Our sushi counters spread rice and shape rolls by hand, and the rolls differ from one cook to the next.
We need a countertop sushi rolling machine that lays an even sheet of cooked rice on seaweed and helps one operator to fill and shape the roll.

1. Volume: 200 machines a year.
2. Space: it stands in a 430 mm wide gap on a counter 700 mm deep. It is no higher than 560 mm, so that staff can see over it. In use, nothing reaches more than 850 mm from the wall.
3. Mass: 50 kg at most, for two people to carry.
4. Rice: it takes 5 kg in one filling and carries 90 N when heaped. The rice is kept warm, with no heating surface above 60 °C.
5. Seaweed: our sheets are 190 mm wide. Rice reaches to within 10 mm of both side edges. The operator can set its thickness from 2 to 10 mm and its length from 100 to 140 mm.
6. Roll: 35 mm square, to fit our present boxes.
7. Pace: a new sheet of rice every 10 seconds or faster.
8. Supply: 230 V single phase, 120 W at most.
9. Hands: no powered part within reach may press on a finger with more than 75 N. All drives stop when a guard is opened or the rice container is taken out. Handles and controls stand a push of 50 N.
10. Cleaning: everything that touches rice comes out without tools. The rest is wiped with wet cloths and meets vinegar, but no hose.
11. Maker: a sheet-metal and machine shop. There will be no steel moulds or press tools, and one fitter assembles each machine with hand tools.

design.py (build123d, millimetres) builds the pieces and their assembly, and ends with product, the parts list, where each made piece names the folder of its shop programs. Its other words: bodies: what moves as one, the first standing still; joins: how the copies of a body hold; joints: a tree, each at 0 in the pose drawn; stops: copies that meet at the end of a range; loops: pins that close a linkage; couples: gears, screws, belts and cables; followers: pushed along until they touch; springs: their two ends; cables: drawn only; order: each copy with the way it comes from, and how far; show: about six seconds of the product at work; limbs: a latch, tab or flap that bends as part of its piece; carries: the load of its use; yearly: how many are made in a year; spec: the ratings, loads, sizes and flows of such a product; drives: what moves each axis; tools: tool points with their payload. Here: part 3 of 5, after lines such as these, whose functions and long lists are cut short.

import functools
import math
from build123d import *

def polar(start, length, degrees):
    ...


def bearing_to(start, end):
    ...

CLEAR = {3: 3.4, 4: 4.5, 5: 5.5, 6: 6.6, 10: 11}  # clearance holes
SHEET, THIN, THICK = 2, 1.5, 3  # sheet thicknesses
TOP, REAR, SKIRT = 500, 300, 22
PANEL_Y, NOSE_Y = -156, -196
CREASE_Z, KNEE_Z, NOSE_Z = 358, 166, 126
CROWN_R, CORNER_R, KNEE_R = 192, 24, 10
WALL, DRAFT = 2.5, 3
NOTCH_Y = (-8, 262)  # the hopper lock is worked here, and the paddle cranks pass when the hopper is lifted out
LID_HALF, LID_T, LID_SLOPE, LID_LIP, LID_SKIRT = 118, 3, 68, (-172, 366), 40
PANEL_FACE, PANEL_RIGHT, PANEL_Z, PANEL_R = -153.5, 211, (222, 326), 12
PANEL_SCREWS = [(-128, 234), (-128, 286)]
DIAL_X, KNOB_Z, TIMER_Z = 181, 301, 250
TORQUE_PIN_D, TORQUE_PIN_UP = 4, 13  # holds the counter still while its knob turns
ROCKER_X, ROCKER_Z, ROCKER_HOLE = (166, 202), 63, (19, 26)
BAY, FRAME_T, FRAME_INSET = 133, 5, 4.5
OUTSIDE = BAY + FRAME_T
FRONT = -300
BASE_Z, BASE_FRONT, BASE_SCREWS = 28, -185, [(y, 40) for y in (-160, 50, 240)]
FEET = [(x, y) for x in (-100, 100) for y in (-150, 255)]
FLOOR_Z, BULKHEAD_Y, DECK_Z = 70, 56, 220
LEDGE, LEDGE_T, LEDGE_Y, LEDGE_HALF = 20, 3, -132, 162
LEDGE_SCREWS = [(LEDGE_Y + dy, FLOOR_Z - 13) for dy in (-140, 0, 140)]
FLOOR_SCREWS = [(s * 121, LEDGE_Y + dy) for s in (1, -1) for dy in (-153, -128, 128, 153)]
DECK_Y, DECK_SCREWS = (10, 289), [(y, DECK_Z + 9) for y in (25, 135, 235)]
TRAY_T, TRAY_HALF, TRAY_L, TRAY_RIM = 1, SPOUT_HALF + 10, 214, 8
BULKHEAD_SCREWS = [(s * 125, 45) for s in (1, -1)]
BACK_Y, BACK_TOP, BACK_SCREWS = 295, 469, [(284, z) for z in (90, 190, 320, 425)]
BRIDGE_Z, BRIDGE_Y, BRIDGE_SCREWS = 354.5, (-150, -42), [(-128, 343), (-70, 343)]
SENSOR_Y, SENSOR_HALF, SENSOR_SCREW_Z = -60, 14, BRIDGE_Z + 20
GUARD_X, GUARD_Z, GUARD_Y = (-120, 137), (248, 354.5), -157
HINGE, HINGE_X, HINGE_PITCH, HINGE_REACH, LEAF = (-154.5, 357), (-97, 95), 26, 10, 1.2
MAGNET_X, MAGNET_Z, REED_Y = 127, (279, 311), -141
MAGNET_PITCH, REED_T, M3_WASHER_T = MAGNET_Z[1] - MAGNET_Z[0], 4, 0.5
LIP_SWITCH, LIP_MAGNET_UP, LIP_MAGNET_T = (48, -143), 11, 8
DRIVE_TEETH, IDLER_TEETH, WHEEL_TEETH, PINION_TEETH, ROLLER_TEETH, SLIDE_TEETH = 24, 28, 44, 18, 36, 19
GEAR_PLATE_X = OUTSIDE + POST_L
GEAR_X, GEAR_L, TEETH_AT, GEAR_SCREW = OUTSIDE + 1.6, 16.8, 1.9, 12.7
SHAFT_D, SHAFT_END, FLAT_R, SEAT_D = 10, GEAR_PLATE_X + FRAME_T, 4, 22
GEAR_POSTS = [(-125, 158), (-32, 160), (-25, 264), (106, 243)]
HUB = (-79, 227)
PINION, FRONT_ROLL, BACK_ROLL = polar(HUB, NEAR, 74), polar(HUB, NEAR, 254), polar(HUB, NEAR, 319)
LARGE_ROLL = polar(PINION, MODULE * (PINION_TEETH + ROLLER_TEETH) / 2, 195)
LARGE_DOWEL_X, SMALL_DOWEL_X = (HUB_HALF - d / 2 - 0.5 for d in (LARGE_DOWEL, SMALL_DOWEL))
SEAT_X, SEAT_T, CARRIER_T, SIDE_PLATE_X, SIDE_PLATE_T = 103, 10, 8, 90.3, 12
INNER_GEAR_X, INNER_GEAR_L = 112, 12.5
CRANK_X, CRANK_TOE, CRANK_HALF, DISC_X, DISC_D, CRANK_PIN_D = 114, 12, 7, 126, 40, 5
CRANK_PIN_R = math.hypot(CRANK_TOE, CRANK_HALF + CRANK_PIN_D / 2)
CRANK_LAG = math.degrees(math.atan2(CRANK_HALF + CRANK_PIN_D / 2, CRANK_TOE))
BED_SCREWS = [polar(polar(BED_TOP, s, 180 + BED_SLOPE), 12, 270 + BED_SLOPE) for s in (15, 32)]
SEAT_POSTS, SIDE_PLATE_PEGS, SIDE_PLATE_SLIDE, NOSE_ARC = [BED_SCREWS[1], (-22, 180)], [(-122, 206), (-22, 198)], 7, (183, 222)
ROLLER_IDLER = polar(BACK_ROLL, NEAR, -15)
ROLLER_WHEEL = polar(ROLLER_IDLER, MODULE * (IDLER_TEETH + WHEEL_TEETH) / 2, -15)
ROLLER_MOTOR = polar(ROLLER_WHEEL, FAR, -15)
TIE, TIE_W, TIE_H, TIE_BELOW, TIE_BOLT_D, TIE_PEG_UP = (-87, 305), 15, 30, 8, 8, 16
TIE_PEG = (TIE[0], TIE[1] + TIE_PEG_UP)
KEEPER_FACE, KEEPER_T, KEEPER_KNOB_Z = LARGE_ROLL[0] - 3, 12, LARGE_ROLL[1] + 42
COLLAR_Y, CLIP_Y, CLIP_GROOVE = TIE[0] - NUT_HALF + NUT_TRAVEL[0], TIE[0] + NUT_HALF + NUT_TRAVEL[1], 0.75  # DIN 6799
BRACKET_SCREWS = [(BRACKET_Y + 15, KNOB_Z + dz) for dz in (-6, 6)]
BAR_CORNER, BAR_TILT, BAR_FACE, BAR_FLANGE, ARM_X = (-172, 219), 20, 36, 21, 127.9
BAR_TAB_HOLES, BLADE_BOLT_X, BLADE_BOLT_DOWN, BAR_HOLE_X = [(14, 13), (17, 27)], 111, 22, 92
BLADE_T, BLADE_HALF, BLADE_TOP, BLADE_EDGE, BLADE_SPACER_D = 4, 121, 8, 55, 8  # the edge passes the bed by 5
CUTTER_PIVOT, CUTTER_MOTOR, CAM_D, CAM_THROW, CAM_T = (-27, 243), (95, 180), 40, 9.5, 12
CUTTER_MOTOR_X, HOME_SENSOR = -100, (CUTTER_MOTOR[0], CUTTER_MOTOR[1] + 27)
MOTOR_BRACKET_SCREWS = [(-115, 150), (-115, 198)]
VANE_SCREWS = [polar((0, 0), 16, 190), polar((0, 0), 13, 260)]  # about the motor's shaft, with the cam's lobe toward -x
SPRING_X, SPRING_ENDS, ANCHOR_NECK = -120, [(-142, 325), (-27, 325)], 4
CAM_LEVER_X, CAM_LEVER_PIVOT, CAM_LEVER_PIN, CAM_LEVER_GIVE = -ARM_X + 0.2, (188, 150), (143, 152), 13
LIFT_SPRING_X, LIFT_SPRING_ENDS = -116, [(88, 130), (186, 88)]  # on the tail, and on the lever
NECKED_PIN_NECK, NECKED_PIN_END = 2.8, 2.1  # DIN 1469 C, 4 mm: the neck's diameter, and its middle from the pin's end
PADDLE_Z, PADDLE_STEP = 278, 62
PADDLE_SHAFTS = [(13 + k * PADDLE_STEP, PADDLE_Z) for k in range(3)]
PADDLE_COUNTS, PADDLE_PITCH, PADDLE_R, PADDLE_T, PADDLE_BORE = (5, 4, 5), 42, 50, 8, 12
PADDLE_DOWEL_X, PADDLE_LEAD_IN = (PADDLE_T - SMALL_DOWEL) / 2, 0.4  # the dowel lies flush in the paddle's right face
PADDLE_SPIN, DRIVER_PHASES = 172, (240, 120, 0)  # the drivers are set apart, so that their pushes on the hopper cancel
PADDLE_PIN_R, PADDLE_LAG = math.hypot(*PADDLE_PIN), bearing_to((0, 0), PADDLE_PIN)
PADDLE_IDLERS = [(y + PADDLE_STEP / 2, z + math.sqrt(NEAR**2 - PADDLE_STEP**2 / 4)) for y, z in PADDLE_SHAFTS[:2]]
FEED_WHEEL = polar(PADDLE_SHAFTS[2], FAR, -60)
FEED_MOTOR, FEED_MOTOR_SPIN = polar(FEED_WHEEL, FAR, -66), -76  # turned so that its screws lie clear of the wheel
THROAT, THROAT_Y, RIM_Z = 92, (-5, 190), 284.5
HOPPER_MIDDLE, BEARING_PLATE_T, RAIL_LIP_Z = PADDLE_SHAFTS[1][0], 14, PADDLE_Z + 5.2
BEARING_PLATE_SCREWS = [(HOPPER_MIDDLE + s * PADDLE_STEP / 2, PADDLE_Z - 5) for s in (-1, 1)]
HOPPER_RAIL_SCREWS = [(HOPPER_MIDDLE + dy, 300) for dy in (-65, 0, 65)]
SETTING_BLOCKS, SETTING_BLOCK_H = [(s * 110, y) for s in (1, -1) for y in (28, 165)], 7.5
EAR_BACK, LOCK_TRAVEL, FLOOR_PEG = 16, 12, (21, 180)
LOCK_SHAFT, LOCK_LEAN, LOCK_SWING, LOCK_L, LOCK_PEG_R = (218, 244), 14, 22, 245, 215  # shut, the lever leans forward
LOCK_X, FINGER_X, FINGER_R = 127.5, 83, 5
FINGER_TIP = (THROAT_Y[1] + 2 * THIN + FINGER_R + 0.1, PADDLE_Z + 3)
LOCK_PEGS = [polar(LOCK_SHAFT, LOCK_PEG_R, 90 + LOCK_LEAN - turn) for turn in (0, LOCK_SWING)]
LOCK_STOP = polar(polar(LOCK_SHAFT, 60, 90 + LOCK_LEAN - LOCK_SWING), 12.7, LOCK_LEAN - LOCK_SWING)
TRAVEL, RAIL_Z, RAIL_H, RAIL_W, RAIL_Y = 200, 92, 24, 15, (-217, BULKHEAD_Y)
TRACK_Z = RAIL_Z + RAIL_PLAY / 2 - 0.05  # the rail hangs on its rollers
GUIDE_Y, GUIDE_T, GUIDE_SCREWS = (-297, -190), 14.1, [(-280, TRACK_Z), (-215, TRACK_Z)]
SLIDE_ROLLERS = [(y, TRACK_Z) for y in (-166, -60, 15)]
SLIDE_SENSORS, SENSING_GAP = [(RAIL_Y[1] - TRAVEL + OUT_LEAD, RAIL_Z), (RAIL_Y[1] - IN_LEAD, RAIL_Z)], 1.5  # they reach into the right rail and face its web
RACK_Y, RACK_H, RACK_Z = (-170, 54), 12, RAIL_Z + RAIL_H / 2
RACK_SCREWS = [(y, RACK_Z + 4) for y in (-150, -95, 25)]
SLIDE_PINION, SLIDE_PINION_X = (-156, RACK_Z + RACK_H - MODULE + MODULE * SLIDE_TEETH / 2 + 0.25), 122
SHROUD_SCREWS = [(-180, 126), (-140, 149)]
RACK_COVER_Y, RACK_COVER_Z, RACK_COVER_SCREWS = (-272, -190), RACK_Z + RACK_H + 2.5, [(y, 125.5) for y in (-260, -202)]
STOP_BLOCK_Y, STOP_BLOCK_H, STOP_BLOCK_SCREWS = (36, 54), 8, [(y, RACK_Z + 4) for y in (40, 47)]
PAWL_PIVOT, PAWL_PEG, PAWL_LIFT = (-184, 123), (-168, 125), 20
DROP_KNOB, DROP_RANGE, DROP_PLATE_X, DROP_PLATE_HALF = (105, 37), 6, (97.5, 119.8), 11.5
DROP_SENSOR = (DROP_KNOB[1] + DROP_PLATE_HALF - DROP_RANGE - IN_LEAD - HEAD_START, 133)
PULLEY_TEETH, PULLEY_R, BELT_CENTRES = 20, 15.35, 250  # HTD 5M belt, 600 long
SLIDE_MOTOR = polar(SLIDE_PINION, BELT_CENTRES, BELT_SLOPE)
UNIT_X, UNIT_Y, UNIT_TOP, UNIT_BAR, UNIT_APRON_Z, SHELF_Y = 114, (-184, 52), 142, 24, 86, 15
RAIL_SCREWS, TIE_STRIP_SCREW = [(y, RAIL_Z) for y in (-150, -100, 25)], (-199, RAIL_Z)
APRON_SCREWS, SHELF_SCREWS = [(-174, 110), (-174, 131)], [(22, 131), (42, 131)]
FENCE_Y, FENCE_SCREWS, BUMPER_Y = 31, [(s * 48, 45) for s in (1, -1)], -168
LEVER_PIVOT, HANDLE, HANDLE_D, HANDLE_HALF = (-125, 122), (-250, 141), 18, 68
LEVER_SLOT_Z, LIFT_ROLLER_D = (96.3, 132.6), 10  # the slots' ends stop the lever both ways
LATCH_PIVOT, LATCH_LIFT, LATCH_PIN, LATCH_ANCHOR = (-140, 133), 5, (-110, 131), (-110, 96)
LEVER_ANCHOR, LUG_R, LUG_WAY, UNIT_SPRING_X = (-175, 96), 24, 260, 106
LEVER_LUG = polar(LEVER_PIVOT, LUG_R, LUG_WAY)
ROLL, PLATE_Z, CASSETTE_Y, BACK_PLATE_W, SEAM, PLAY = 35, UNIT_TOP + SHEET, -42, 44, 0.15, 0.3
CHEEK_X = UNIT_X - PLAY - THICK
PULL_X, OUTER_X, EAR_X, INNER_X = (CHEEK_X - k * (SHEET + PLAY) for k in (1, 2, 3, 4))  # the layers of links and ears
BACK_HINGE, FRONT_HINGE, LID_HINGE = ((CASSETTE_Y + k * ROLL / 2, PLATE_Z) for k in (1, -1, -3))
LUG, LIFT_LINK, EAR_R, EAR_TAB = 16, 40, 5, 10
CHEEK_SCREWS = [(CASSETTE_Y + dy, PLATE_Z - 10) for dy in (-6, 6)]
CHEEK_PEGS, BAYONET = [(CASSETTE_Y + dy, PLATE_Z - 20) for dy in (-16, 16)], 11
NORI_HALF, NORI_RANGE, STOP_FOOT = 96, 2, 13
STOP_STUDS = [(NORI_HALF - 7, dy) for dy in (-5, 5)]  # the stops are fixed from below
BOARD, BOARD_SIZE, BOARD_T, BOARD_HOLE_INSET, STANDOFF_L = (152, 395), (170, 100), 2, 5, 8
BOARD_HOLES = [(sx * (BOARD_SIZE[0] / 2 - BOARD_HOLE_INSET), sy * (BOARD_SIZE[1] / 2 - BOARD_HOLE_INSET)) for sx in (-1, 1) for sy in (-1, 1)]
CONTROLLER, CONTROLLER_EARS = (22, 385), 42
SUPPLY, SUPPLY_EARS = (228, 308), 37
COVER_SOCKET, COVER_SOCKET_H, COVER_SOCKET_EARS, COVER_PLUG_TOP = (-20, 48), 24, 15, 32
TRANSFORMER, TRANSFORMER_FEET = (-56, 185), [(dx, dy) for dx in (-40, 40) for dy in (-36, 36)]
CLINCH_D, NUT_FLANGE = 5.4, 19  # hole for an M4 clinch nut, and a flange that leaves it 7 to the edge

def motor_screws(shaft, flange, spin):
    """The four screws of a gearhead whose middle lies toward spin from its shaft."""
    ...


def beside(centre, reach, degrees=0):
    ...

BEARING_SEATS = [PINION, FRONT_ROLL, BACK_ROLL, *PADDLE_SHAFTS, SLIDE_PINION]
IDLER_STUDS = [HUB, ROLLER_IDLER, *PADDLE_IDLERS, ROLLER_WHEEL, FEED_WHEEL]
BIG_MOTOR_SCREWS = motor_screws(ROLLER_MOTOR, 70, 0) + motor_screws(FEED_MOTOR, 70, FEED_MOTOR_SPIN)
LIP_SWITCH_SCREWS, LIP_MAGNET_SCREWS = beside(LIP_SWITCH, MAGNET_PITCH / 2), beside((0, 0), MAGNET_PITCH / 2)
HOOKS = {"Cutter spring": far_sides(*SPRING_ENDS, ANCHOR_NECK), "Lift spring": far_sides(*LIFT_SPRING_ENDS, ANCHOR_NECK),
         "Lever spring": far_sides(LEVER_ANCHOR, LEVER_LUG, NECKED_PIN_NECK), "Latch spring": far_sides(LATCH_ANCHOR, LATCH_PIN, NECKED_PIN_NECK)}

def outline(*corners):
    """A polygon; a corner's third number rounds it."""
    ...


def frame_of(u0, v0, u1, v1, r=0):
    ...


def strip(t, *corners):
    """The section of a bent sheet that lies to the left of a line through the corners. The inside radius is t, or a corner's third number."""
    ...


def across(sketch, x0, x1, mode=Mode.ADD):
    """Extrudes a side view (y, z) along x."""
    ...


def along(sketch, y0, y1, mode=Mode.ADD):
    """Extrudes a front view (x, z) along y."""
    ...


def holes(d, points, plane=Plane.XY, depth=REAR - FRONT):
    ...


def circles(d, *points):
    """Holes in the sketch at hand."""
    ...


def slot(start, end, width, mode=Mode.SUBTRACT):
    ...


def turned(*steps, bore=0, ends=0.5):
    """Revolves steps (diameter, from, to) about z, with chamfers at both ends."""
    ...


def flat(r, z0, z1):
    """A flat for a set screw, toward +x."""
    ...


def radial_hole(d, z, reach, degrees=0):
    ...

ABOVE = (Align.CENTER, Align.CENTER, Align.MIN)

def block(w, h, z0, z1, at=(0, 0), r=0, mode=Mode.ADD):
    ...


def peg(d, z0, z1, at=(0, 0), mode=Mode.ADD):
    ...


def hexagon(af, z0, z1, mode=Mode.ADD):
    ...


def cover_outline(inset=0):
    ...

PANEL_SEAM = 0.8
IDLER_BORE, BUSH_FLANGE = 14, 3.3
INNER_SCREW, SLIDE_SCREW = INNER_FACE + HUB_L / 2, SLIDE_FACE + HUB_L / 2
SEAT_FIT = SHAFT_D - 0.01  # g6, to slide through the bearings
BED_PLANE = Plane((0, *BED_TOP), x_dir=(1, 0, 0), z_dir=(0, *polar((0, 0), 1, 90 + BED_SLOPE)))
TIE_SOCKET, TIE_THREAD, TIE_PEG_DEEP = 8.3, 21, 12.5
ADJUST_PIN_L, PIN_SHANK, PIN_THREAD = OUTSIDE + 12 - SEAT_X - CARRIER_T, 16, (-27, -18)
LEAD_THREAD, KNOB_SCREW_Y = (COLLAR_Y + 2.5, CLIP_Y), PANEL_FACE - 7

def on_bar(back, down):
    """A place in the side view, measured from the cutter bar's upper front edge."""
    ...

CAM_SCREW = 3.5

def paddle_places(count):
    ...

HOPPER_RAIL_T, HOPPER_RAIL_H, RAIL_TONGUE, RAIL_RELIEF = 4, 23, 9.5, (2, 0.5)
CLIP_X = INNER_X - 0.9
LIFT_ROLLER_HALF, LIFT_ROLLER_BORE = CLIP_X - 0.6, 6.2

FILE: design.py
def make_lift_rod():
    end, groove = UNIT_X - 0.5, CLIP_GROOVE
    with BuildPart() as rod:
        turned((6, -end, -CLIP_X - groove), (5, -CLIP_X - groove, -CLIP_X), (6, -CLIP_X, CLIP_X), (5, CLIP_X, CLIP_X + groove), (6, CLIP_X + groove, end))
    return rod.part


def make_lift_roller():  # turns on the lift rod, in the lever's forks
    with BuildPart() as tube:
        turned((LIFT_ROLLER_D, -LIFT_ROLLER_HALF, LIFT_ROLLER_HALF), bore=LIFT_ROLLER_BORE, ends=0)
    return tube.part


def make_nori_stop():
    """Two studs are pressed flush into its foot, so that the face under the seaweed is closed and smooth."""
    with BuildPart() as stop:
        along(strip(THIN, (-STOP_FOOT, 0), (THIN, 0), (THIN, 11)), -11, 11)
        holes(3, [(x - NORI_HALF, y) for x, y in STOP_STUDS])
    return stop.part


def make_relay_board():
    with BuildPart() as board:
        with BuildSketch():
            Rectangle(*BOARD_SIZE)
            circles(3.2, *BOARD_HOLES)
        extrude(amount=BOARD_T)
    return board.part


# ---------------------------------------------------------------- bought parts, to their catalogue sizes


def shank(d, length):
    return [(0, -length), (0.38 * d, -length), (d / 2, -length + 0.12 * d), (d / 2, 0)]


def make_button_screw(d, length):
    head, high, key = {3: (5.7, 1.65, 2), 4: (7.6, 2.2, 2.5), 5: (9.5, 2.75, 3), 6: (10.5, 3.3, 4)}[d]
    with BuildPart() as screw:
        revolve(Plane.XZ * outline(*shank(d, length), (head / 2, 0), (head / 2, 0.15 * high), (0.45 * head, 0.45 * high), (0.3 * head, high), (0, high)), Axis.Z)
        hexagon(key, 0.35 * high, high, Mode.SUBTRACT)
    return screw.part


def make_pan_screw(d, length):
    head, high = {3: (5.6, 2.4), 4: (8, 3.1)}[d]
    with BuildPart() as screw:
        revolve(Plane.XZ * outline(*shank(d, length), (head / 2, 0), (head / 2, 0.45 * high), (0.3 * head, high), (0, high)), Axis.Z)
        for w, h in ((d, 0.2 * d), (0.2 * d, d)):
            block(w, h, 0.4 * high, high, mode=Mode.SUBTRACT)
    return screw.part


def make_countersunk_screw(d, length):
    with BuildPart() as screw:
        revolve(Plane.XZ * outline(*shank(d, length)[:-1], (d / 2, -0.62 * d), (1.12 * d, 0), (0, 0)), Axis.Z)
        hexagon(2, -1.1, 0, Mode.SUBTRACT)
    return screw.part


def make_hexagon_bolt(d, length):
    with BuildPart() as bolt:
        revolve(Plane.XZ * outline(*shank(d, length), (0, 0)), Axis.Z)
        hexagon(10, 0, 4)
    return bolt.part


def make_set_screw(d, length):
    with BuildPart() as screw:
        revolve(Plane.XZ * outline(*shank(d, length), (0, 0)), Axis.Z)
        hexagon(d / 2, -0.55 * d, 0, Mode.SUBTRACT)
    return screw.part


def make_shoulder_screw(thread, thread_l, d, length, head, high):
    with BuildPart() as screw:
        turned((thread, -thread_l, 0), (d - 0.03, 0, length), (head, length, length + high), ends=0.2)
        hexagon(d / 2, length + 0.2, length + high, Mode.SUBTRACT)
    return screw.part


def make_knob_screw(*shank_steps):
    with BuildPart() as knob:
        turned(*shank_steps, (10, 0, 3), (16, 3, 9))
        with PolarLocations(8.4, 12):
            Cylinder(1.1, 10, align=ABOVE, mode=Mode.SUBTRACT)
    return knob.part


def make_nut(d, af, high):
    with BuildPart() as nut:
        hexagon(af, 0, high)
        holes(d, [(0, 0)])
    return nut.part


def make_clinch_nut():
    with BuildPart() as nut:
        turned((CLINCH_D, -0.9, 0), (7.9, 0, 2), bore=4, ends=0)
    return nut.part


def make_stud(d, length):
    with BuildPart() as stud:
        revolve(Plane.XZ * outline(*[(r, -z) for r, z in shank(d, length)], (0, 0)), Axis.Z)
    return stud.part


def make_insert():
    with BuildPart() as insert:
        turned((5, -6, 0), bore=4, ends=0)
    return insert.part


def make_cap_nut(d, af, high):
    with BuildPart() as nut:
        hexagon(af, 0, high)
        r = 0.475 * af
        revolve(Plane.XZ * outline((0, high), (r, high), (r, 2 * d, r - 0.2), (0, 2 * d)), Axis.Z)
        peg(d, 0, 1.2 * d, mode=Mode.SUBTRACT)
    return nut.part


def make_ring(bore, d, high):
    with BuildPart() as ring:
        turned((d, 0, high), bore=bore, ends=0)
    return ring.part


def make_e_clip():
    with BuildPart() as clip:
        turned((11, 0, 0.7), bore=5, ends=0)
        block(6, 4.1, 0, 0.7, (3.5, 0), mode=Mode.SUBTRACT)
    return clip.part


def make_pin(d, length):
    with BuildPart() as pin:
        turned((d, 0, length), ends=0.1 * d)
    return pin.part


def make_necked_pin(length):
    neck = length - NECKED_PIN_END
    with BuildPart() as pin:
        turned((4, 0, neck - 0.7), (NECKED_PIN_NECK, neck - 0.7, neck + 0.7), (4, neck + 0.7, length), ends=0.4)
    return pin.part


def make_flanged_bush(bore, d, length, flange, flange_t):
    with BuildPart() as bush:
        turned((flange, 0, flange_t), (d, flange_t, length), bore=bore, ends=0.1)
    return bush.part


def make_bearing_outer():
    with BuildPart() as ring:
        turned((SEAT_D, -4.5, 0), (25, 0, 1.5), bore=14.4, ends=0.2)
    return ring.part


def make_bearing_inner():
    with BuildPart() as ring:
        turned((14, -4.5, 1.5), bore=SHAFT_D, ends=0.2)
    return ring.part


def make_spring_anchor(reach):
    with BuildPart() as anchor:
        turned((4, -THICK if reach < 10 else -FRAME_T, reach + 5.6), (6, reach + 5.6, reach + 6.6), ends=0.3)
        hexagon(7, 0, reach - 5.8)
    return anchor.part


GEARHEADS = {70: (15, 42, 80, 30, 10, 5), 60: (10, 30, 75, 18, 8, 4)}  # offset, gearhead, motor, pilot, shaft, screws


def make_gearmotor(flange):
    offset, head, motor, pilot, shaft, screws = GEARHEADS[flange]
    with BuildPart() as case:
        block(flange, flange, -head - 7, 0, (offset, 0), 5)
        peg(flange - 1, -head - motor + 6, -head, (offset, 0))
        peg(flange - 14, -head - motor, -head, (offset, 0))
        peg(pilot, 0, 3)
        peg(shaft + 0.06, -20, 3, mode=Mode.SUBTRACT)
        holes(screws, motor_screws((0, 0), flange, 0), depth=12)
    return case.part


def make_motor_shaft(flange):
    d = GEARHEADS[flange][4]
    with BuildPart() as shaft:
        turned((d - 0.01, -20, 32))
        flat(d / 2 - 1, 7, 32)
    return shaft.part


PULLEY_SCREW, BELT_AT, BELT_W = 14, 1.4, 9
PULLEY_HUB = [(20, 11.4, GEAR_L - 0.6), (13.5, GEAR_L - 0.6, GEAR_L)]
CLUTCH_HUB, CLUTCH_SCREW = [(32, 11.4, 20), (20, 20, 25)], 22.5  # the motor's pulley has a slip clutch, so that the slide can't press hard on a finger


def make_pulley(bore, hub=PULLEY_HUB, screw=PULLEY_SCREW):
    with BuildPart() as pulley:
        turned((13.5, 0, 0.4), (35, 0.4, 1.2), (2 * PULLEY_R, 1.2, 10.6), (35, 10.6, 11.4), *hub, bore=bore, ends=0)
        with Locations((0, 0, 1.2)), PolarLocations(PULLEY_R - 0.6, PULLEY_TEETH):
            Cylinder(1.55, 9.4, align=ABOVE, mode=Mode.SUBTRACT)
        radial_hole(3, screw, 11)
    return pulley.part


def make_belt():
    with BuildPart() as belt:
        with BuildSketch():
            slot((0, 0), (BELT_CENTRES, 0), 2 * PULLEY_R + 3.4, Mode.ADD)
            slot((0, 0), (BELT_CENTRES, 0), 2 * PULLEY_R)
        extrude(amount=BELT_W)
    return belt.part


def make_foot():
    with BuildPart() as foot:
        revolve(Plane.XZ * outline((0, 0), (25, 0), (25, 6, 2), (21, 7), (10, 15), (5, 16), (5, 44), (0, 44)), Axis.Z)
    return foot.part


def make_hinge_leaf(fixed):
    """A butt hinge about x, opened to a right angle: the fixed leaf lies toward +y, the other hangs down."""
    r, half, middle = 2.5, 19, 8
    knuckles = [(-half, -middle - 0.2), (middle + 0.2, half)] if fixed else [(-middle, middle)]
    with BuildPart() as leaf:
        across(frame_of(r + 0.3, -r, 17, LEAF - r) if fixed else frame_of(-r, -15, LEAF - r, -r - 0.3), -half, half)
        for x0, x1 in knuckles:
            across(frame_of(0, -r, 4, LEAF - r) if fixed else frame_of(-r, -4, LEAF - r, 0), x0, x1)
            with Locations(((x0 + x1) / 2, 0, 0)):
                Cylinder(r, x1 - x0, rotation=(0, 90, 0))
        Cylinder(1.25 if fixed else 1.3, 2 * half, rotation=(0, 90, 0), mode=Mode.ADD if fixed else Mode.SUBTRACT)
        holes(CLEAR[3], [(s * HINGE_PITCH / 2, HINGE_REACH + 2 if fixed else -HINGE_REACH) for s in (-1, 1)], Plane.XY if fixed else Plane.XZ)
    return leaf.part

def make_switch_magnet():
    with BuildPart() as magnet:
        block(11, MAGNET_PITCH + 10, GUARD_Y - REED_Y + 5, 0, r=2)
        for s in (-1, 1):
            peg(3, 0, LID_T + 3, (0, s * MAGNET_PITCH / 2))
    return magnet.part


def make_lip_magnet():
    with BuildPart() as magnet:
        block(MAGNET_PITCH + 10, 15, -LIP_MAGNET_T, 0, (0, -3.5), 2)
        holes(3, LIP_MAGNET_SCREWS, depth=LIP_MAGNET_T - 1)
    return magnet.part


def make_reed_switch():
    with BuildPart() as switch:
        block(10, MAGNET_PITCH + 10, 0, REED_T, r=1)
        holes(CLEAR[3], beside((0, 0), MAGNET_PITCH / 2, 90))
    return switch.part


def make_rice_sensor():
    with BuildPart() as sensor:
        block(2 * SENSOR_HALF, 22, 2, 40, r=2)
        peg(12, 0, 2)
        for s in (1, -1):
            holes(3, [(0, SENSOR_SCREW_Z - BRIDGE_Z)], Plane.YZ.offset(s * SENSOR_HALF), 7)
    return sensor.part


def make_proximity_sensor():
    with BuildPart() as sensor:
        turned((8, 0, 34), (6, 34, 38), ends=0.3)
    return sensor.part


def fluted(d, count, flute, z0, z1):
    with Locations((0, 0, z0)), PolarLocations(d / 2 + flute / 4, count):
        Cylinder(flute / 2, z1 - z0, align=ABOVE, mode=Mode.SUBTRACT)


def make_counter_knob():
    with BuildPart() as knob:
        turned((38, 2, 35), ends=1)
        fluted(38, 30, 3, 4, 35)
        peg(33, 32, 35, mode=Mode.SUBTRACT)
        peg(35, 31, 32, mode=Mode.SUBTRACT)
        peg(8, 0, 19, mode=Mode.SUBTRACT)
        radial_hole(4, PANEL_FACE - KNOB_SCREW_Y, 20)
    return knob.part


def make_counter_face():
    with BuildPart() as face:
        turned((35, 31, 32), (33, 32, 36), ends=0.3)
        block(22, 9, 34.5, 36, r=1, mode=Mode.SUBTRACT)
        peg(2.5, 35, 36, (0, 10), Mode.SUBTRACT)
        block(0.6, 7, 34.2, 36, (5, 0), mode=Mode.SUBTRACT)  # the index line
    return face.part


def make_counter_base():
    with BuildPart() as base:
        turned((36, 0, 2), bore=9, ends=0.3)
        peg(TORQUE_PIN_D - 0.05, -SHEET - 2, 0, (0, TORQUE_PIN_UP))
    return base.part


def make_timer():
    with BuildPart() as timer:
        block(48, 48, 0, 6, r=1.5)
        block(45, 45, -42, 0, r=1)
        block(40, 40, -50, -42, r=2)
        for x, y in ((15, 19), (19, 15), (-18, -18), (18, -18)):
            peg(3.5, 5, 6, (x, y), Mode.SUBTRACT)
    return timer.part


def make_timer_dial():
    with BuildPart() as dial:
        turned((37, 6, 13), ends=0.5)
        peg(32, 8, 13, mode=Mode.SUBTRACT)
        peg(10, 8, 14)
        block(1.2, 11, 8, 9.5, (0, 10))
        with Locations((0, 0, 7.7)), PolarLocations(13.8, 31, start_angle=-40, angular_range=260, endpoint=True):
            Box(3, 0.4, 0.3, align=ABOVE, mode=Mode.SUBTRACT)
    return dial.part


def make_timer_cap():
    with BuildPart() as cap:
        block(50.4, 50.4, 0.2, 17, r=2.7)
        block(48, 48, 0, 15.8, r=1.5, mode=Mode.SUBTRACT)
    return cap.part


def make_timer_clip():
    with BuildPart() as clip:
        block(51, 51, -SHEET - 12, -SHEET, r=2)
        block(45, 45, -20, 0, r=1, mode=Mode.SUBTRACT)
    return clip.part


def make_potentiometer():
    with BuildPart() as pot:
        turned((24, -WALL - 13, -WALL), (10, -WALL, 4), (6, 4, 15), ends=0.3)
        block(16, 6, -WALL - 9, -WALL - 6, (0, -14))
    return pot.part


def make_density_knob():
    with BuildPart() as knob:
        turned((27, 0.6, 4), (24, 4, 18), ends=0.5)
        fluted(24, 10, 5, 4, 18)
        peg(18, 0, 4.5, mode=Mode.SUBTRACT)
        peg(6, 0, 15, mode=Mode.SUBTRACT)
        peg(16, 17, 18, mode=Mode.SUBTRACT)
        block(0.8, 3, 17.6, 18, (0, 10), mode=Mode.SUBTRACT)  # pointer
    return knob.part


def make_button_body(d, collar):
    with BuildPart() as body:
        turned((d - 3, -28, -14), (d, -14, 0), (collar, 0, 9))
    return body.part


def make_mushroom(d):
    with BuildPart() as cap:
        revolve(Plane.XZ * outline((0, 9), (8, 9), (8, 11), (d / 2, 12), (d / 2, 18, 2), (0.3 * d, 20), (0.3 * d - 0.6, 19.6), (0, 20)), Axis.Z)
    return cap.part


ROCKER_TABS = [(x, y) for y in (6, -6) for x in (4.5, -4.5)]  # one pole joins tabs 0 and 2, the other 1 and 3
INLET_PINS = [(-7, -2), (7, -2), (0, 2)]  # live, neutral, earth


def make_rocker_body():
    w, h = ROCKER_HOLE
    with BuildPart() as body:
        block(w + 4, h + 4, 0, 2, r=1)
        block(w - 0.2, h - 0.2, -20, 0, r=1.6)
        block(w - 2, h - 3, -3, 2, mode=Mode.SUBTRACT)
        for s in (1, -1):
            across(outline((s * (h / 2 - 0.5), -WALL - 0.05), (s * (h / 2 + 0.4), -WALL - 0.05), (s * (h / 2 - 0.5), -10)), -4, 4)
        for tab_ in ROCKER_TABS:
            block(4.8, 0.8, -28, -20, tab_)
    return body.part


def make_rocker():
    w, h = ROCKER_HOLE[0] - 2, ROCKER_HOLE[1] - 3
    with BuildPart() as rocker:
        across(outline((-h / 2, -3), (h / 2, -3), (h / 2, 6.5, 1), (0, 3.5), (-h / 2, 2.6)), -w / 2, w / 2)
    return rocker.part


def make_inlet():
    with BuildPart() as inlet:
        block(48, 22, 0, 3, r=6)
        block(27, 19.5, -18, 0, r=3)
        block(24, 16, -12, 3, r=2, mode=Mode.SUBTRACT)
        for x, y in INLET_PINS:
            block(2, 4, -12, 0, (x, y))
            block(0.8, 4.8, -26, -18, (x, y))
        holes(CLEAR[3], beside((0, 0), 20))
    return inlet.part


def make_protector():
    with BuildPart() as protector:
        block(15, 28, -SHEET - 32, -SHEET, r=1)
        turned((12, -SHEET, 6), (6, 6, 11), ends=0)
    return protector.part


def make_protector_cap():
    with BuildPart() as cap:
        hexagon(16, 0, 5)
        turned((14, 0, 7), (10, 7, 14), ends=1)
        peg(12, 0, 6.5, mode=Mode.SUBTRACT)
        peg(7, 0, 12, mode=Mode.SUBTRACT)
    return cap.part


def make_transformer():
    with BuildPart() as transformer:
        block(96, 84, 0, SHEET, r=3)
        block(96, 48, SHEET, 82)
        block(62, 80, 18, 66, r=8)
        holes(CLEAR[4], TRANSFORMER_FEET)
    return transformer.part


def eared(w, h, high, reach, upright=False):
    """A cased unit with a screw ear at each end."""
    with BuildPart() as case:
        block(w, h, 0, high, r=2)
        block(*((12, 2 * reach + 10) if upright else (2 * reach + 10, 12)), 0, SHEET, r=2)
        holes(CLEAR[4], beside((0, 0), reach, 90 if upright else 0))
    return case.part


def make_speed_controller():
    return eared(52, 72, 62, CONTROLLER_EARS, True)


def make_power_supply():
    return eared(62.5, 51, 28, SUPPLY_EARS)


def make_cover_socket():
    with BuildPart() as socket:
        add(eared(18, 24, COVER_SOCKET_H, COVER_SOCKET_EARS))
        block(14, 20, COVER_SOCKET_H - 12, COVER_SOCKET_H, r=1, mode=Mode.SUBTRACT)
    return socket.part


def make_cover_plug():
    with BuildPart() as plug:
        block(14, 20, COVER_SOCKET_H - 12, COVER_SOCKET_H, r=1)
        block(18, 24, COVER_SOCKET_H, COVER_PLUG_TOP, r=2)
    return plug.part


def make_capacitor():
    with BuildPart() as capacitor:
        block(31, 17, 0, 27, (22, 0), 1.5)
        block(14, 10, 0, SHEET, (2, 0), 2)
        holes(CLEAR[4], [(0, 0)])
    return capacitor.part


def make_heater():
    with BuildPart() as mat:
        block(170, 120, 0, 1.5, r=5)
    return mat.part


def make_thermostat():
    with BuildPart() as thermostat:
        turned((17, 0, 3), (16, 3, 11))
    return thermostat.part


def make_standoff():
    with BuildPart() as standoff:
        hexagon(5.5, 0, STANDOFF_L)
        peg(3, -FRAME_T, 0)
        peg(3, 2, STANDOFF_L, mode=Mode.SUBTRACT)
    return standoff.part


def make_grommet(d):
    with BuildPart() as grommet:
        turned((1.2 * d, -1.5, 0), (d, 0, FRAME_T), (1.2 * d, FRAME_T, FRAME_T + 1.5), bore=d - 4, ends=0.5)
    return grommet.part


def edge_seal(thick, width, zone):
    """Foam tape on the right frame's edge, as far as it lies in a zone of the side view."""
    with BuildPart() as tape:
        across(cover_outline(FRAME_INSET - thick), BAY, BAY + width)
        across(cover_outline(FRAME_INSET), BAY - 1, OUTSIDE + 2, Mode.SUBTRACT)
        across(zone, BAY - 1, OUTSIDE + 2, Mode.INTERSECT)
    return tape.part


def make_notch_seal():
    """Foam tape on the right frame's top edge; the cover's edge sinks 1 into its side."""
    return edge_seal(3, 6, frame_of(NOTCH_Y[0], CREASE_Z, NOTCH_Y[1], TOP))


def make_front_seal():
    """The same tape from the cover's crease down to its nose. Beside the control panel it is cut flush with the frame."""
    (low, high), seam = PANEL_Z, PANEL_SEAM
    with BuildPart() as tape:
        add(edge_seal(3, 6, frame_of(FRONT, NOSE_Z + 5, 0, CREASE_Z)))
        across(frame_of(FRONT, low - seam, 0, high + seam), OUTSIDE, OUTSIDE + 2, Mode.SUBTRACT)
    return tape.part


def make_rear_seal():
    """The same tape along the frame's foot and up its back."""
    return edge_seal(3, 6, outline((NOSE_Y + CORNER_R, 0), (REAR, 0), (REAR, CREASE_Z), (200, CREASE_Z), (200, 60), (NOSE_Y + CORNER_R, 60)))


LAP_SEAL_T = 1.3  # tape 2 thick, drawn as the cover squeezes it where it laps over the frame


def make_front_lap_seal():
    return edge_seal(LAP_SEAL_T, FRAME_T, frame_of(FRONT, CREASE_Z, NOTCH_Y[0], TOP))


def make_rear_lap_seal():
    return edge_seal(LAP_SEAL_T, FRAME_T, frame_of(NOTCH_Y[1], CREASE_Z, REAR, TOP))


def make_panel_bead():
    """Sealant in the seam round the control panel, laid once the cover is on."""
    (low, high), seam = PANEL_Z, PANEL_SEAM - 0.05
    with BuildPart() as bead:
        along(outline((OUTSIDE, low - seam), (PANEL_RIGHT + seam, low - seam, PANEL_R + seam), (PANEL_RIGHT + seam, high + seam, PANEL_R + seam), (OUTSIDE, high + seam)), PANEL_FACE, PANEL_FACE + 3.5)
        along(outline((BAY, low), (PANEL_RIGHT, low, PANEL_R), (PANEL_RIGHT, high, PANEL_R), (BAY, high)), PANEL_Y, 0, Mode.SUBTRACT)
    return bead.part


def make_bumper():
    with BuildPart() as bumper:
        turned((3, -4, 0), (10, 0, 5), ends=0.6)
        peg(4, 4, 5, mode=Mode.SUBTRACT)
    return bumper.part


def make_ring_terminal():
    with BuildPart() as terminal:
        peg(9, 0, 0.8)
        block(12, 4, 0, 0.8, (6, 0))
        block(8, 4.4, 0, 4.4, (12, 0))
        holes(4.3, [(0, 0)])
    return terminal.part


# ---------------------------------------------------------------- where each copy sits

PLACES, PLACE_OF = {}, {}
X, Y, Z = Vector(1, 0, 0), Vector(0, 1, 0), Vector(0, 0, 1)
HERE = Location()  # drawn in the machine's own frame


def fit(piece, *places):
    """Lists copies of a piece at these places, and gives their names."""
    names = []
    for place in places:
        PLACES.setdefault(piece, []).append(place)
        names.append(f"{piece}-{len(PLACES[piece])}")
        PLACE_OF[names[-1]] = place
    return names


def at(x, y, z, way=Z):
    return Location(Plane((x, y, z), x_dir=Y if abs(way.X) > 0.5 else X, z_dir=way))


def side(x, place=(0, 0), spin=0, way=1):
    """A piece's z along the machine's x (or against it), turned by spin in the side view."""
    return Location(Plane((x, *place), x_dir=(0, *polar((0, 0), 1, spin)), z_dir=(way, 0, 0)))


def pair(x, t, place=(0, 0), spin=0):
    """A flat piece of thickness t on the right from x outward, and its twin on the left."""
    return side(x, place, spin), side(-x - t, place, spin)


def outward(x, places, sides=(1, -1)):
    return [side(s * x, p, 0, s) for s in sides for p in places]


def inward(x, places, sides=(1, -1)):
    return [side(s * x, p, 0, -s) for s in sides for p in places]


def radial(place, z, r, degrees=0):
    """A set screw whose top, or a pin whose foot, lies at radius r of the piece at place."""
    return place * Rot(0, 0, degrees) * Pos(r, 0, z) * Rot(0, 90, 0)


def hooked(spring, x):
    start, end = HOOKS[spring]
    return at(x, *start, Vector(0, *end) - Vector(0, *start))


def meshed(centre, teeth, other, other_teeth, other_spin, near=0):
    """The spin nearest to near at which a gear's teeth lie in the gaps of the other."""
    line, step = bearing_to(other, centre), 360 / teeth
    spin = line + 180 + step / 2 - (other_spin - line) * other_teeth / teeth
    return spin + round((near - spin) / step) * step


RIGHT, LEFT = (1,), (-1,)
M3, M4 = "Screw M3x5", "Screw M4x8"

# Frame
base_pan, floor, deck, back_panel, bridge = (fit(piece, HERE) for piece in ("Base pan", "Floor", "Deck", "Back panel", "Bridge"))
right_frame, left_frame = fit("Right frame", side(BAY)), fit("Left frame", side(-OUTSIDE))
feet = fit("Foot", *[Pos(x, y, 0) for x, y in FEET])
low_nuts, top_nuts = (fit("Nut M10", *[Pos(x, y, z) for x, y in FEET]) for z in (BASE_Z - 8.4, BASE_Z + SHEET))
ledges = fit("Ledge", Pos(BAY, LEDGE_Y, FLOOR_Z - SHEET) * Rot(0, 180, 0), Pos(-BAY, LEDGE_Y, FLOOR_Z - SHEET) * Rot(180, 0, 0))
base_screws, deck_screws = ([fit("Screw M4x10", *outward(OUTSIDE, places, s)) for s in (RIGHT, LEFT)] for places in (BASE_SCREWS, DECK_SCREWS))
base_nuts, deck_nuts, back_nuts, bridge_nuts = (fit("Clinch nut M4", *inward(BAY - SHEET, places)) for places in (BASE_SCREWS, DECK_SCREWS, BACK_SCREWS, BRIDGE_SCREWS))
ledge_screws = [fit(M4, *outward(OUTSIDE, LEDGE_SCREWS, s)) for s in (RIGHT, LEFT)]
floor_screws = fit("Screw M4x6", *[Pos(x, y, FLOOR_Z) for x, y in FLOOR_SCREWS])
bulkhead_screws = fit("Screw M4x6", *[Pos(x, y, DECK_Z) for x, y in BULKHEAD_SCREWS])
back_screws, bridge_screws = (fit("Screw M4x10", *outward(OUTSIDE, places)) for places in (BACK_SCREWS, BRIDGE_SCREWS))
TRAY_PLACE = (BULKHEAD_Y - 115, FLOOR_Z)
waste_tray, tray_sides = fit("Waste tray", Pos(0, *TRAY_PLACE)), fit("Tray side", *pair(TRAY_HALF - TRAY_T, TRAY_T, TRAY_PLACE))
deck_beads = fit("Right deck bead", HERE) + fit("Left deck bead", HERE)
deck_seal, notch_seal = fit("Deck seal", Pos(0, 0, DECK_Z - SHEET)), fit("Notch seal", HERE)
edge_seals = [fit(piece, HERE)[0] for piece in ("Front seal", "Rear seal", "Front lap seal", "Rear lap seal")]
panel_bead = fit("Panel bead", HERE)

# Gear trains: each gear's spin follows from the one that it meshes with
PIN_SPIN = [PADDLE_SPIN + PADDLE_LAG + phase for phase in DRIVER_PHASES]
SPIN = {FRONT_ROLL: -CRANK_LAG, PADDLE_SHAFTS[2]: PIN_SPIN[2]}
TEETH = {**{p: DRIVE_TEETH for p in (*BEARING_SEATS, ROLLER_MOTOR, FEED_MOTOR)}, **{p: IDLER_TEETH for p in IDLER_STUDS}, ROLLER_WHEEL: WHEEL_TEETH, FEED_WHEEL: WHEEL_TEETH}
for gear, other, near in [(HUB, FRONT_ROLL, 0), (BACK_ROLL, HUB, -CRANK_LAG), (PINION, HUB, 135), (ROLLER_IDLER, BACK_ROLL, 0), (ROLLER_WHEEL, ROLLER_IDLER, 0), (ROLLER_MOTOR, ROLLER_WHEEL, -90),
                          (PADDLE_IDLERS[1], PADDLE_SHAFTS[2], 0), (PADDLE_SHAFTS[1], PADDLE_IDLERS[1], PIN_SPIN[1]), (PADDLE_IDLERS[0], PADDLE_SHAFTS[1], 0),
                          (PADDLE_SHAFTS[0], PADDLE_IDLERS[0], PIN_SPIN[0]), (FEED_WHEEL, PADDLE_SHAFTS[2], 0), (FEED_MOTOR, FEED_WHEEL, -90)]:
    SPIN[gear] = meshed(gear, TEETH[gear], other, TEETH[other], SPIN[other], near)
SPIN[SLIDE_PINION] = -90 + SLIDE_TEETH // 2 * 360 / SLIDE_TEETH
SPIN[SLIDE_MOTOR] = 90
SPIN[LARGE_ROLL] = meshed(LARGE_ROLL, ROLLER_TEETH, PINION, PINION_TEETH, SPIN[PINION], 90)

gear_plate = fit("Gear plate", side(GEAR_PLATE_X))
gear_posts, gear_post_screws = fit("Post", *outward(OUTSIDE, GEAR_POSTS, RIGHT)), fit("Screw M4x30", *outward(SHAFT_END, GEAR_POSTS, RIGHT))
frame_bearings, frame_rings = (fit(piece, *outward(OUTSIDE, BEARING_SEATS, RIGHT)) for piece in ("Bearing", "Bearing inner ring"))
plate_bearings, plate_rings = (fit(piece, *inward(GEAR_PLATE_X, BEARING_SEATS, RIGHT)) for piece in ("Bearing", "Bearing inner ring"))
idler_studs = fit("Idler stud", *outward(OUTSIDE, IDLER_STUDS, RIGHT))
idler_bushes = fit("Idler bush", *outward(OUTSIDE + 0.2, IDLER_STUDS, RIGHT))
idlers = [fit("Idler" if TEETH[p] == IDLER_TEETH else "Idler wheel", side(OUTSIDE + 0.2 + BUSH_FLANGE, p, SPIN[p]))[0] for p in IDLER_STUDS]
DRIVEN = [FRONT_ROLL, BACK_ROLL, *PADDLE_SHAFTS]
GEARED = [PINION, *DRIVEN, ROLLER_MOTOR, FEED_MOTOR]
drive_gears = fit("Drive gear", *[side(GEAR_X, p, SPIN[p]) for p in GEARED])
gear_screws, second_screws = (fit("Set screw M4x6", *[radial(PLACE_OF[g], GEAR_SCREW, r + 6, degrees) for g in drive_gears]) for r, degrees in ((FLAT_R, 0), (SEAT_FIT / 2, 90)))
drivers = [fit("Paddle driver" if p in PADDLE_SHAFTS else "Driver", side(0, p, SPIN[p]))[0] for p in DRIVEN]
crank_pins = fit("Grooved pin 5x14", *[PLACE_OF[d] * Pos(PADDLE_PIN_R if p in PADDLE_SHAFTS else CRANK_PIN_R, 0, BAY - 0.8 - 14) for d, p in zip(drivers, DRIVEN)])
pinion_shaft, roller_pinion = fit("Pinion shaft", side(0, PINION, SPIN[PINION])), fit("Roller pinion", side(INNER_GEAR_X, PINION, SPIN[PINION]))
slide_shaft, slide_pinion = fit("Slide shaft", side(0, SLIDE_PINION, SPIN[SLIDE_PINION])), fit("Slide pinion", side(SLIDE_PINION_X, SLIDE_PINION, SPIN[SLIDE_PINION]))
pinion_screws = fit("Set screw M4x6", *[radial(PLACE_OF[g], z, FLAT_R + 6) for g, z in zip(roller_pinion + slide_pinion, (INNER_SCREW, SLIDE_SCREW))])
shroud, shroud_screws = fit("Pinion shroud", side(SLIDE_PINION_X)), fit("Screw M4x16", *outward(OUTSIDE, SHROUD_SCREWS, RIGHT))
pulleys = fit("Pulley", side(GEAR_X, SLIDE_PINION, SPIN[SLIDE_PINION])) + fit("Motor pulley", side(GEAR_X, SLIDE_MOTOR, SPIN[SLIDE_MOTOR]))
pulley_screws = fit("Set screw M3x6", radial(PLACE_OF[pulleys[0]], PULLEY_SCREW, FLAT_R + 6), radial(PLACE_OF[pulleys[1]], CLUTCH_SCREW, 3 + 6))
belt = fit("Belt", side(GEAR_X + BELT_AT, SLIDE_PINION, bearing_to(SLIDE_PINION, SLIDE_MOTOR)))

# Motors
roller_motor, feed_motor = fit("Roller motor", side(BAY, ROLLER_MOTOR)), fit("Feed motor", side(BAY, FEED_MOTOR, FEED_MOTOR_SPIN))
slide_motor, cutter_motor = fit("Slide motor", side(BAY, SLIDE_MOTOR)), fit("Cutter motor", side(CUTTER_MOTOR_X, CUTTER_MOTOR, -90, -1))
roller_output, feed_output, slide_output = (fit(f"{piece} motor shaft", side(BAY, p, SPIN[p])) for piece, p in (("Roller", ROLLER_MOTOR), ("Feed", FEED_MOTOR), ("Slide", SLIDE_MOTOR)))
cutter_output = fit("Cutter motor shaft", side(CUTTER_MOTOR_X, CUTTER_MOTOR, -90, -1))
motor_bolts = fit("Screw M5x14", *outward(OUTSIDE, BIG_MOTOR_SCREWS, RIGHT)) + fit("Screw M4x12", *outward(OUTSIDE, motor_screws(SLIDE_MOTOR, 60, 0), RIGHT))
motor_bracket = fit("Motor bracket", HERE)
cutter_motor_screws = fit("Screw M4x12", *outward(THICK - CUTTER_MOTOR_X, motor_screws(CUTTER_MOTOR, 60, -90), LEFT))
motor_bracket_screws = fit("Screw M4x6", *[at(x, BULKHEAD_Y, z, -Y) for x, z in MOTOR_BRACKET_SCREWS])
CAM_X = -BAY + 1 + CAM_T
cam = fit("Cam", side(CAM_X, polar(CUTTER_MOTOR, CAM_THROW, 90), -90, -1))
cam_screw = fit("Set screw M4x6", radial(PLACE_OF[cam[0]], CAM_SCREW, CAM_THROW + 3 + 6))
cam_vane = fit("Cam vane", side(CAM_X, CUTTER_MOTOR, -90))
vane_screws = fit("Screw M3x8", *[PLACE_OF[cam_vane[0]] * Pos(*p, THICK) for p in VANE_SCREWS])
home_sensor, home_nut = fit("Proximity sensor", side(CAM_X + THICK + SENSING_GAP, HOME_SENSOR)), fit("Sensor nut", side(CUTTER_MOTOR_X - THICK, HOME_SENSOR, 0, -1))
slide_sensors, slide_sensor_nuts = fit("Proximity sensor", *outward(UNIT_X + 2 * SHEET + SENSING_GAP, SLIDE_SENSORS, RIGHT)), fit("Sensor nut", *outward(OUTSIDE, SLIDE_SENSORS, RIGHT))

# Rollers
seats, seat_posts = fit("Roller seat", *pair(SEAT_X, SEAT_T)), fit("Post", *inward(BAY, SEAT_POSTS))
seat_screws = [fit("Screw M4x40", *outward(OUTSIDE, SEAT_POSTS[:1], s)) + fit("Screw M4x35", *outward(OUTSIDE, SEAT_POSTS[1:], s)) for s in (RIGHT, LEFT)]
seat_pegs = fit("Grooved pin 5x20", *inward(SEAT_X + SEAT_T, SIDE_PLATE_PEGS))
bed, bed_screws = fit("Bed plate", Location(BED_PLANE)), fit("Screw M4x16", *outward(SEAT_X + SEAT_T, BED_SCREWS[:1]))
bed_nuts = fit("Clinch nut M4", *inward(SEAT_X - SHEET, BED_SCREWS))
side_plates = fit("Side plate", *pair(SIDE_PLATE_X, SIDE_PLATE_T))
CRANK_SPIN = [PADDLE_SPIN if p in PADDLE_SHAFTS else SPIN[p] + CRANK_LAG for p in DRIVEN]
cranks = [fit("Paddle crank" if p in PADDLE_SHAFTS else "Crank", side(CRANK_X, p, spin))[0] for p, spin in zip(DRIVEN, CRANK_SPIN)]
SHAFT_PLACES = [side(0, p, spin) for p, spin in zip(DRIVEN, CRANK_SPIN)]
small_shafts, small_rollers = fit("Small shaft", *SHAFT_PLACES[:2]), fit("Small roller", *SHAFT_PLACES[:2])
small_pins = fit("Dowel 3x20", *[radial(place, SMALL_DOWEL_X, -10) for place in SHAFT_PLACES[:2]])
LARGE_PLACE = side(0, LARGE_ROLL, SPIN[LARGE_ROLL])
large_shaft, large_roller, large_pin = fit("Large shaft", LARGE_PLACE), fit("Large roller", LARGE_PLACE), fit("Dowel 4x28", radial(LARGE_PLACE, LARGE_DOWEL_X, -14))
roller_gear = fit("Roller gear", LARGE_PLACE * Pos(0, 0, INNER_GEAR_X))
roller_gear_screws = fit("Set screw M4x6", *[radial(LARGE_PLACE, INNER_GEAR_X + INNER_SCREW, r + 6, degrees) for r, degrees in ((5, 0), (5.975, 90))])

# Thickness setting
CARRIER_OUT = SEAT_X + CARRIER_T
carriers, fixing_plates = fit("Carrier", *pair(SEAT_X, CARRIER_T)), fit("Fixing plate", *pair(SEAT_X, CARRIER_T))
fixing_knobs, fixing_inserts = (fit(piece, *[at(s * (SEAT_X + CARRIER_T / 2), y, KEEPER_KNOB_Z, -Y) for s in (1, -1)])
                                for piece, y in (("Fixing knob", KEEPER_FACE - KEEPER_T), ("Insert M4x6", KEEPER_FACE)))
tie_bar, adjust_pin = fit("Tie bar", side(0, TIE)), fit("Adjust pin", side(CARRIER_OUT, TIE))
tie_pegs, tie_screw = fit("Grooved pin 5x20", *outward(SEAT_X - TIE_PEG_DEEP, [TIE_PEG])), fit("Tie bolt", *outward(CARRIER_OUT - PIN_SHANK, [TIE], LEFT))
carrier_stud, carrier_stud_screw = fit("Carrier stud", side(-BAY, PINION)), fit("Screw M6x14", *outward(OUTSIDE, [PINION], LEFT))
adjust_nut, lead_screw = fit("Adjust nut", Pos(DIAL_X, TIE[0], KNOB_Z)), fit("Lead screw", at(DIAL_X, 0, KNOB_Z, Y))
lead_clip = fit("E-clip", at(DIAL_X, CLIP_Y + 0.025, KNOB_Z, Y))
screw_bracket, screw_bracket_screws = fit("Screw bracket", HERE), fit(M4, *outward(OUTSIDE + THICK, BRACKET_SCREWS, RIGHT))
panel_plate, panel_screws = fit("Panel plate", HERE), fit("Screw M4x6", *outward(OUTSIDE + SHEET, PANEL_SCREWS, RIGHT))
KNOB_PLACE, TIMER_PLACE = at(DIAL_X, PANEL_FACE, KNOB_Z, -Y), at(DIAL_X, PANEL_FACE, TIMER_Z, -Y)
counter_knob, counter = fit("Counter knob", KNOB_PLACE), fit("Counter face", KNOB_PLACE) + fit("Counter base", KNOB_PLACE)
knob_screw = fit("Set screw M4x12", radial(KNOB_PLACE, PANEL_FACE - KNOB_SCREW_Y, 3 + 12))
timer, timer_clip = fit("Timer", TIMER_PLACE) + fit("Timer dial", TIMER_PLACE) + fit("Timer cap", TIMER_PLACE), fit("Timer clip", TIMER_PLACE)

# Cutter
BAR_PLACE = Pos(0, *BAR_CORNER) * Rot(BAR_TILT, 0, 0)
cutter_bar, blade = fit("Cutter bar", BAR_PLACE), fit("Blade", BAR_PLACE * Pos(0, SHEET, 0))
blade_backing = fit("Blade backing", BAR_PLACE * at(0, SHEET + BLADE_T + THICK, 0, -Y))
blade_spacers = fit("Blade spacer", *[BAR_PLACE * at(s * BLADE_BOLT_X, SHEET, -BLADE_BOLT_DOWN, Y) for s in (1, -1)])
blade_screws = fit("Screw M5x14", *[BAR_PLACE * at(s * BLADE_BOLT_X, SHEET + BLADE_T + THICK, -BLADE_BOLT_DOWN, Y) for s in (1, -1)])
blade_nuts = fit("Cap nut M5", *[BAR_PLACE * at(s * BLADE_BOLT_X, 0, -BLADE_BOLT_DOWN, -Y) for s in (1, -1)])
arms = fit("Right arm", side(ARM_X)) + fit("Left arm", side(-ARM_X - THICK))
bar_screws = fit("Pan screw M4x5", *inward(ARM_X - SHEET, [on_bar(*p) for p in BAR_TAB_HOLES]))
arm_bushes, arm_pivots = fit("Arm bush", *inward(ARM_X + THICK + 2, [CUTTER_PIVOT])), fit("Shoulder screw", *inward(BAY, [CUTTER_PIVOT]))
anchors = fit("Long spring anchor", side(-BAY, SPRING_ENDS[0])) + fit("Short spring anchor", side(-ARM_X, SPRING_ENDS[1]))
cutter_spring, lift_spring = fit("Cutter spring", hooked("Cutter spring", SPRING_X)), fit("Lift spring", hooked("Lift spring", LIFT_SPRING_X))
cam_lever, cam_lever_pivot = fit("Cam lever", side(CAM_LEVER_X)), fit("Cam lever pivot", side(-ARM_X, CAM_LEVER_PIVOT))
lift_anchors = fit("Short spring anchor", side(-ARM_X, LIFT_SPRING_ENDS[0]), side(CAM_LEVER_X + THICK, LIFT_SPRING_ENDS[1]))
cam_lever_pin = fit("Grooved pin 4x8", side(-ARM_X - THICK, CAM_LEVER_PIN))

# Hopper
hopper_base, hopper_walls = fit("Hopper base", Pos(0, 0, DECK_Z)), fit("Right hopper wall", HERE) + fit("Left hopper wall", HERE)
floor_peg, floor_plate = fit("Floor peg", Pos(*FLOOR_PEG, DECK_Z)), fit("Floor plate", Pos(0, 0, DECK_Z + THICK))
WALL_OUT = THROAT + THIN
bearing_plates = fit("Bearing plate", side(WALL_OUT, (HOPPER_MIDDLE, PADDLE_Z)), side(-WALL_OUT, (HOPPER_MIDDLE, PADDLE_Z), 180, -1))
bearing_plate_studs, bearing_plate_nuts = fit("Stud M3x18", *outward(THROAT, BEARING_PLATE_SCREWS)), fit("Cap nut M3", *outward(WALL_OUT + BEARING_PLATE_T, BEARING_PLATE_SCREWS))
paddle_shafts = [fit("Middle paddle shaft" if count == PADDLE_COUNTS[1] else "Outer paddle shaft", place)[0] for count, place in zip(PADDLE_COUNTS, SHAFT_PLACES[2:])]
paddles = [fit("Paddle", *[place * Pos(0, 0, x) for x in paddle_places(count)]) for count, place in zip(PADDLE_COUNTS, SHAFT_PLACES[2:])]
paddle_pins = [fit("Dowel 3x28", *[radial(PLACE_OF[p], PADDLE_DOWEL_X, -14) for p in row]) for row in paddles]
hopper_sides = fit("Right hopper side", HERE) + fit("Left hopper side", HERE)
hopper_ends = fit("Hopper front", HERE) + fit("Hopper back", HERE)
hopper_rails = fit("Hopper rail", side(WALL_OUT, (HOPPER_MIDDLE, RAIL_LIP_Z)), side(-WALL_OUT, (HOPPER_MIDDLE, RAIL_LIP_Z), 180, -1))
hopper_rail_studs, hopper_rail_nuts = fit("Stud M3x8", *outward(THROAT, HOPPER_RAIL_SCREWS)), fit("Cap nut M3", *outward(WALL_OUT + HOPPER_RAIL_T, HOPPER_RAIL_SCREWS))
setting_blocks, setting_screws = fit("Setting block", *[Pos(*p, DECK_Z) for p in SETTING_BLOCKS]), fit("Screw M4x12", *[Pos(*p, DECK_Z + SETTING_BLOCK_H) for p in SETTING_BLOCKS])
setting_nuts = fit("Clinch nut M4", *[at(*p, DECK_Z - SHEET, -Z) for p in SETTING_BLOCKS])
lock_shaft, lock_fingers = fit("Lock shaft", side(0, LOCK_SHAFT)), fit("Lock finger", *pair(FINGER_X, THICK, LOCK_SHAFT, bearing_to(LOCK_SHAFT, FINGER_TIP)))
hopper_lock, lock_pegs = fit("Hopper lock", side(LOCK_X, LOCK_SHAFT, 90 + LOCK_LEAN)), fit("Grooved pin 5x10", *inward(OUTSIDE, LOCK_PEGS, RIGHT))
lock_pegs += fit("Grooved pin 5x14", *inward(OUTSIDE, [LOCK_STOP], RIGHT))
lid = fit("Lid", HERE)

# Slide and roll unit
WALL_FACE = UNIT_X + SHEET
guides = fit("Slide guide", *inward(BAY, [(0, TRACK_Z)]))
guide_screws = [fit("Screw M4x16", *outward(OUTSIDE, GUIDE_SCREWS, s)) for s in (RIGHT, LEFT)]
slide_rollers, slide_axles = ([fit(piece, *inward(BAY, SLIDE_ROLLERS, s)) for s in (RIGHT, LEFT)] for piece in ("Slide roller", "Shoulder screw"))
unit_walls, unit_front, unit_shelf, tie_strip = fit("Unit wall", *pair(UNIT_X, SHEET)), fit("Unit front", HERE), fit("Unit shelf", HERE), fit("Tie strip", HERE)
rails = fit("Rail", Pos(WALL_FACE, 0, RAIL_Z), Pos(-WALL_FACE, 0, RAIL_Z) * Rot(0, 180, 0))
rail_screws = [fit("Pan screw M4x4", *inward(UNIT_X, RAIL_SCREWS, s)) for s in (RIGHT, LEFT)]
tie_strip_screws = fit("Pan screw M4x4", *inward(UNIT_X, [TIE_STRIP_SCREW]))
wall_screws = [fit(M3, *outward(WALL_FACE, APRON_SCREWS + SHELF_SCREWS, s)) for s in (RIGHT, LEFT)]
rack, rack_screws = fit("Rack", Pos(WALL_FACE, 0, RACK_Z)), fit("Screw M3x12", *inward(UNIT_X, RACK_SCREWS, RIGHT))
fence, fence_screws = fit("Fence", Pos(0, FENCE_Y, UNIT_TOP)), fit("Pan screw M3x4", *[Pos(*p, UNIT_TOP + THIN) for p in FENCE_SCREWS])
bumper = fit("Bumper", Pos(0, BUMPER_Y, UNIT_TOP))
drop_plate, drop_knob = fit("Drop plate", HERE), fit("Knob screw", Pos(*DROP_KNOB, UNIT_TOP + THIN))

drop_sensor, drop_sensor_nut = fit("Proximity sensor", side(DROP_PLATE_X[1] + SENSING_GAP, DROP_SENSOR)), fit("Sensor nut", side(OUTSIDE, DROP_SENSOR))
stop_block, stop_block_screws = fit("Stop block", Pos(-WALL_FACE - RAIL_W, 0, RACK_Z)), fit("Screw M3x12", *inward(UNIT_X, STOP_BLOCK_SCREWS, LEFT))
pawl, pawl_peg = fit("Pawl", side(-ARM_X - THICK)), fit("Grooved pin 5x10", *inward(OUTSIDE, [PAWL_PEG], LEFT))
pawl_bush, pawl_pivot = fit("Arm bush", *inward(ARM_X + THICK + 2, [PAWL_PIVOT], LEFT)), fit("Shoulder screw", *inward(BAY, [PAWL_PIVOT], LEFT))
rack_cover, rack_cover_screws = fit("Rack cover", HERE), fit("Screw M3x6", *inward(BAY - THIN, RACK_COVER_SCREWS, RIGHT))
lever_bushes, lever_shaft = fit("Lever bush", *outward(UNIT_X - 1, [LEVER_PIVOT])), fit("Lever shaft", side(0, LEVER_PIVOT))
lever_arms, handle = fit("Lever arm", *pair(HANDLE_HALF, THICK, LEVER_PIVOT)), fit("Handle", side(0, HANDLE))
handle_washers, handle_bolts = fit("Washer M6", *outward(HANDLE_HALF + THICK, [HANDLE])), fit("Bolt M6x16", *outward(HANDLE_HALF + THICK + 1.6, [HANDLE]))
latches, latch_pivots = fit("Latch", *pair(WALL_FACE + 0.2, SHEET)), fit("Pivot screw", *outward(WALL_FACE, [LATCH_PIVOT]))
latch_pins, wall_pins = fit("Necked pin 4x14", *inward(WALL_FACE + 0.2 + SHEET, [LATCH_PIN])), fit("Necked pin 4x12", *inward(WALL_FACE, [LATCH_ANCHOR, LEVER_ANCHOR]))
SPRING_ARM_X = UNIT_SPRING_X - 10
spring_arms, lug_pins = fit("Spring arm", *pair(SPRING_ARM_X, THICK, LEVER_PIVOT, LUG_WAY)), fit("Necked pin 4x12", *outward(SPRING_ARM_X, [LEVER_LUG]))
lever_springs, latch_springs = (fit(piece, *[hooked(piece, s * UNIT_SPRING_X) for s in (1, -1)]) for piece in ("Lever spring", "Latch spring"))

# Cassette
cheeks, bed_leaf = fit("Cheek", *pair(CHEEK_X, THICK)), fit("Bed leaf", Pos(0, CASSETTE_Y, PLATE_Z))
cheek_screws = fit(M3, *outward(CHEEK_X + THICK, CHEEK_SCREWS))
cheek_pegs, hinge_pins = fit("Grooved pin 4x8", *outward(CHEEK_X, CHEEK_PEGS)), fit("Grooved pin 4x10", *inward(CHEEK_X + THICK + 0.2, [FRONT_HINGE, BACK_HINGE]))
back_leaf, back_ears = fit("Back leaf", Pos(0, *BACK_HINGE)), fit("Back ear", *pair(EAR_X, SHEET, BACK_HINGE))
front_leaf, top_leaf = fit("Front leaf", Pos(0, *FRONT_HINGE) * Rot(0, 0, 180)), fit("Top leaf", Pos(0, *LID_HINGE) * Rot(0, 0, 180))
front_ears = fit("Front ear", *[side(x, FRONT_HINGE, 180, -1) for x in (EAR_X + SHEET, -EAR_X)])
top_ears = fit("Top ear", *[side(x, LID_HINGE, 180, -1) for x in (OUTER_X + SHEET, -OUTER_X)])
BACK_LUG, FRONT_LUG = polar(BACK_HINGE, LUG, -90), polar(FRONT_HINGE, LUG, -90)
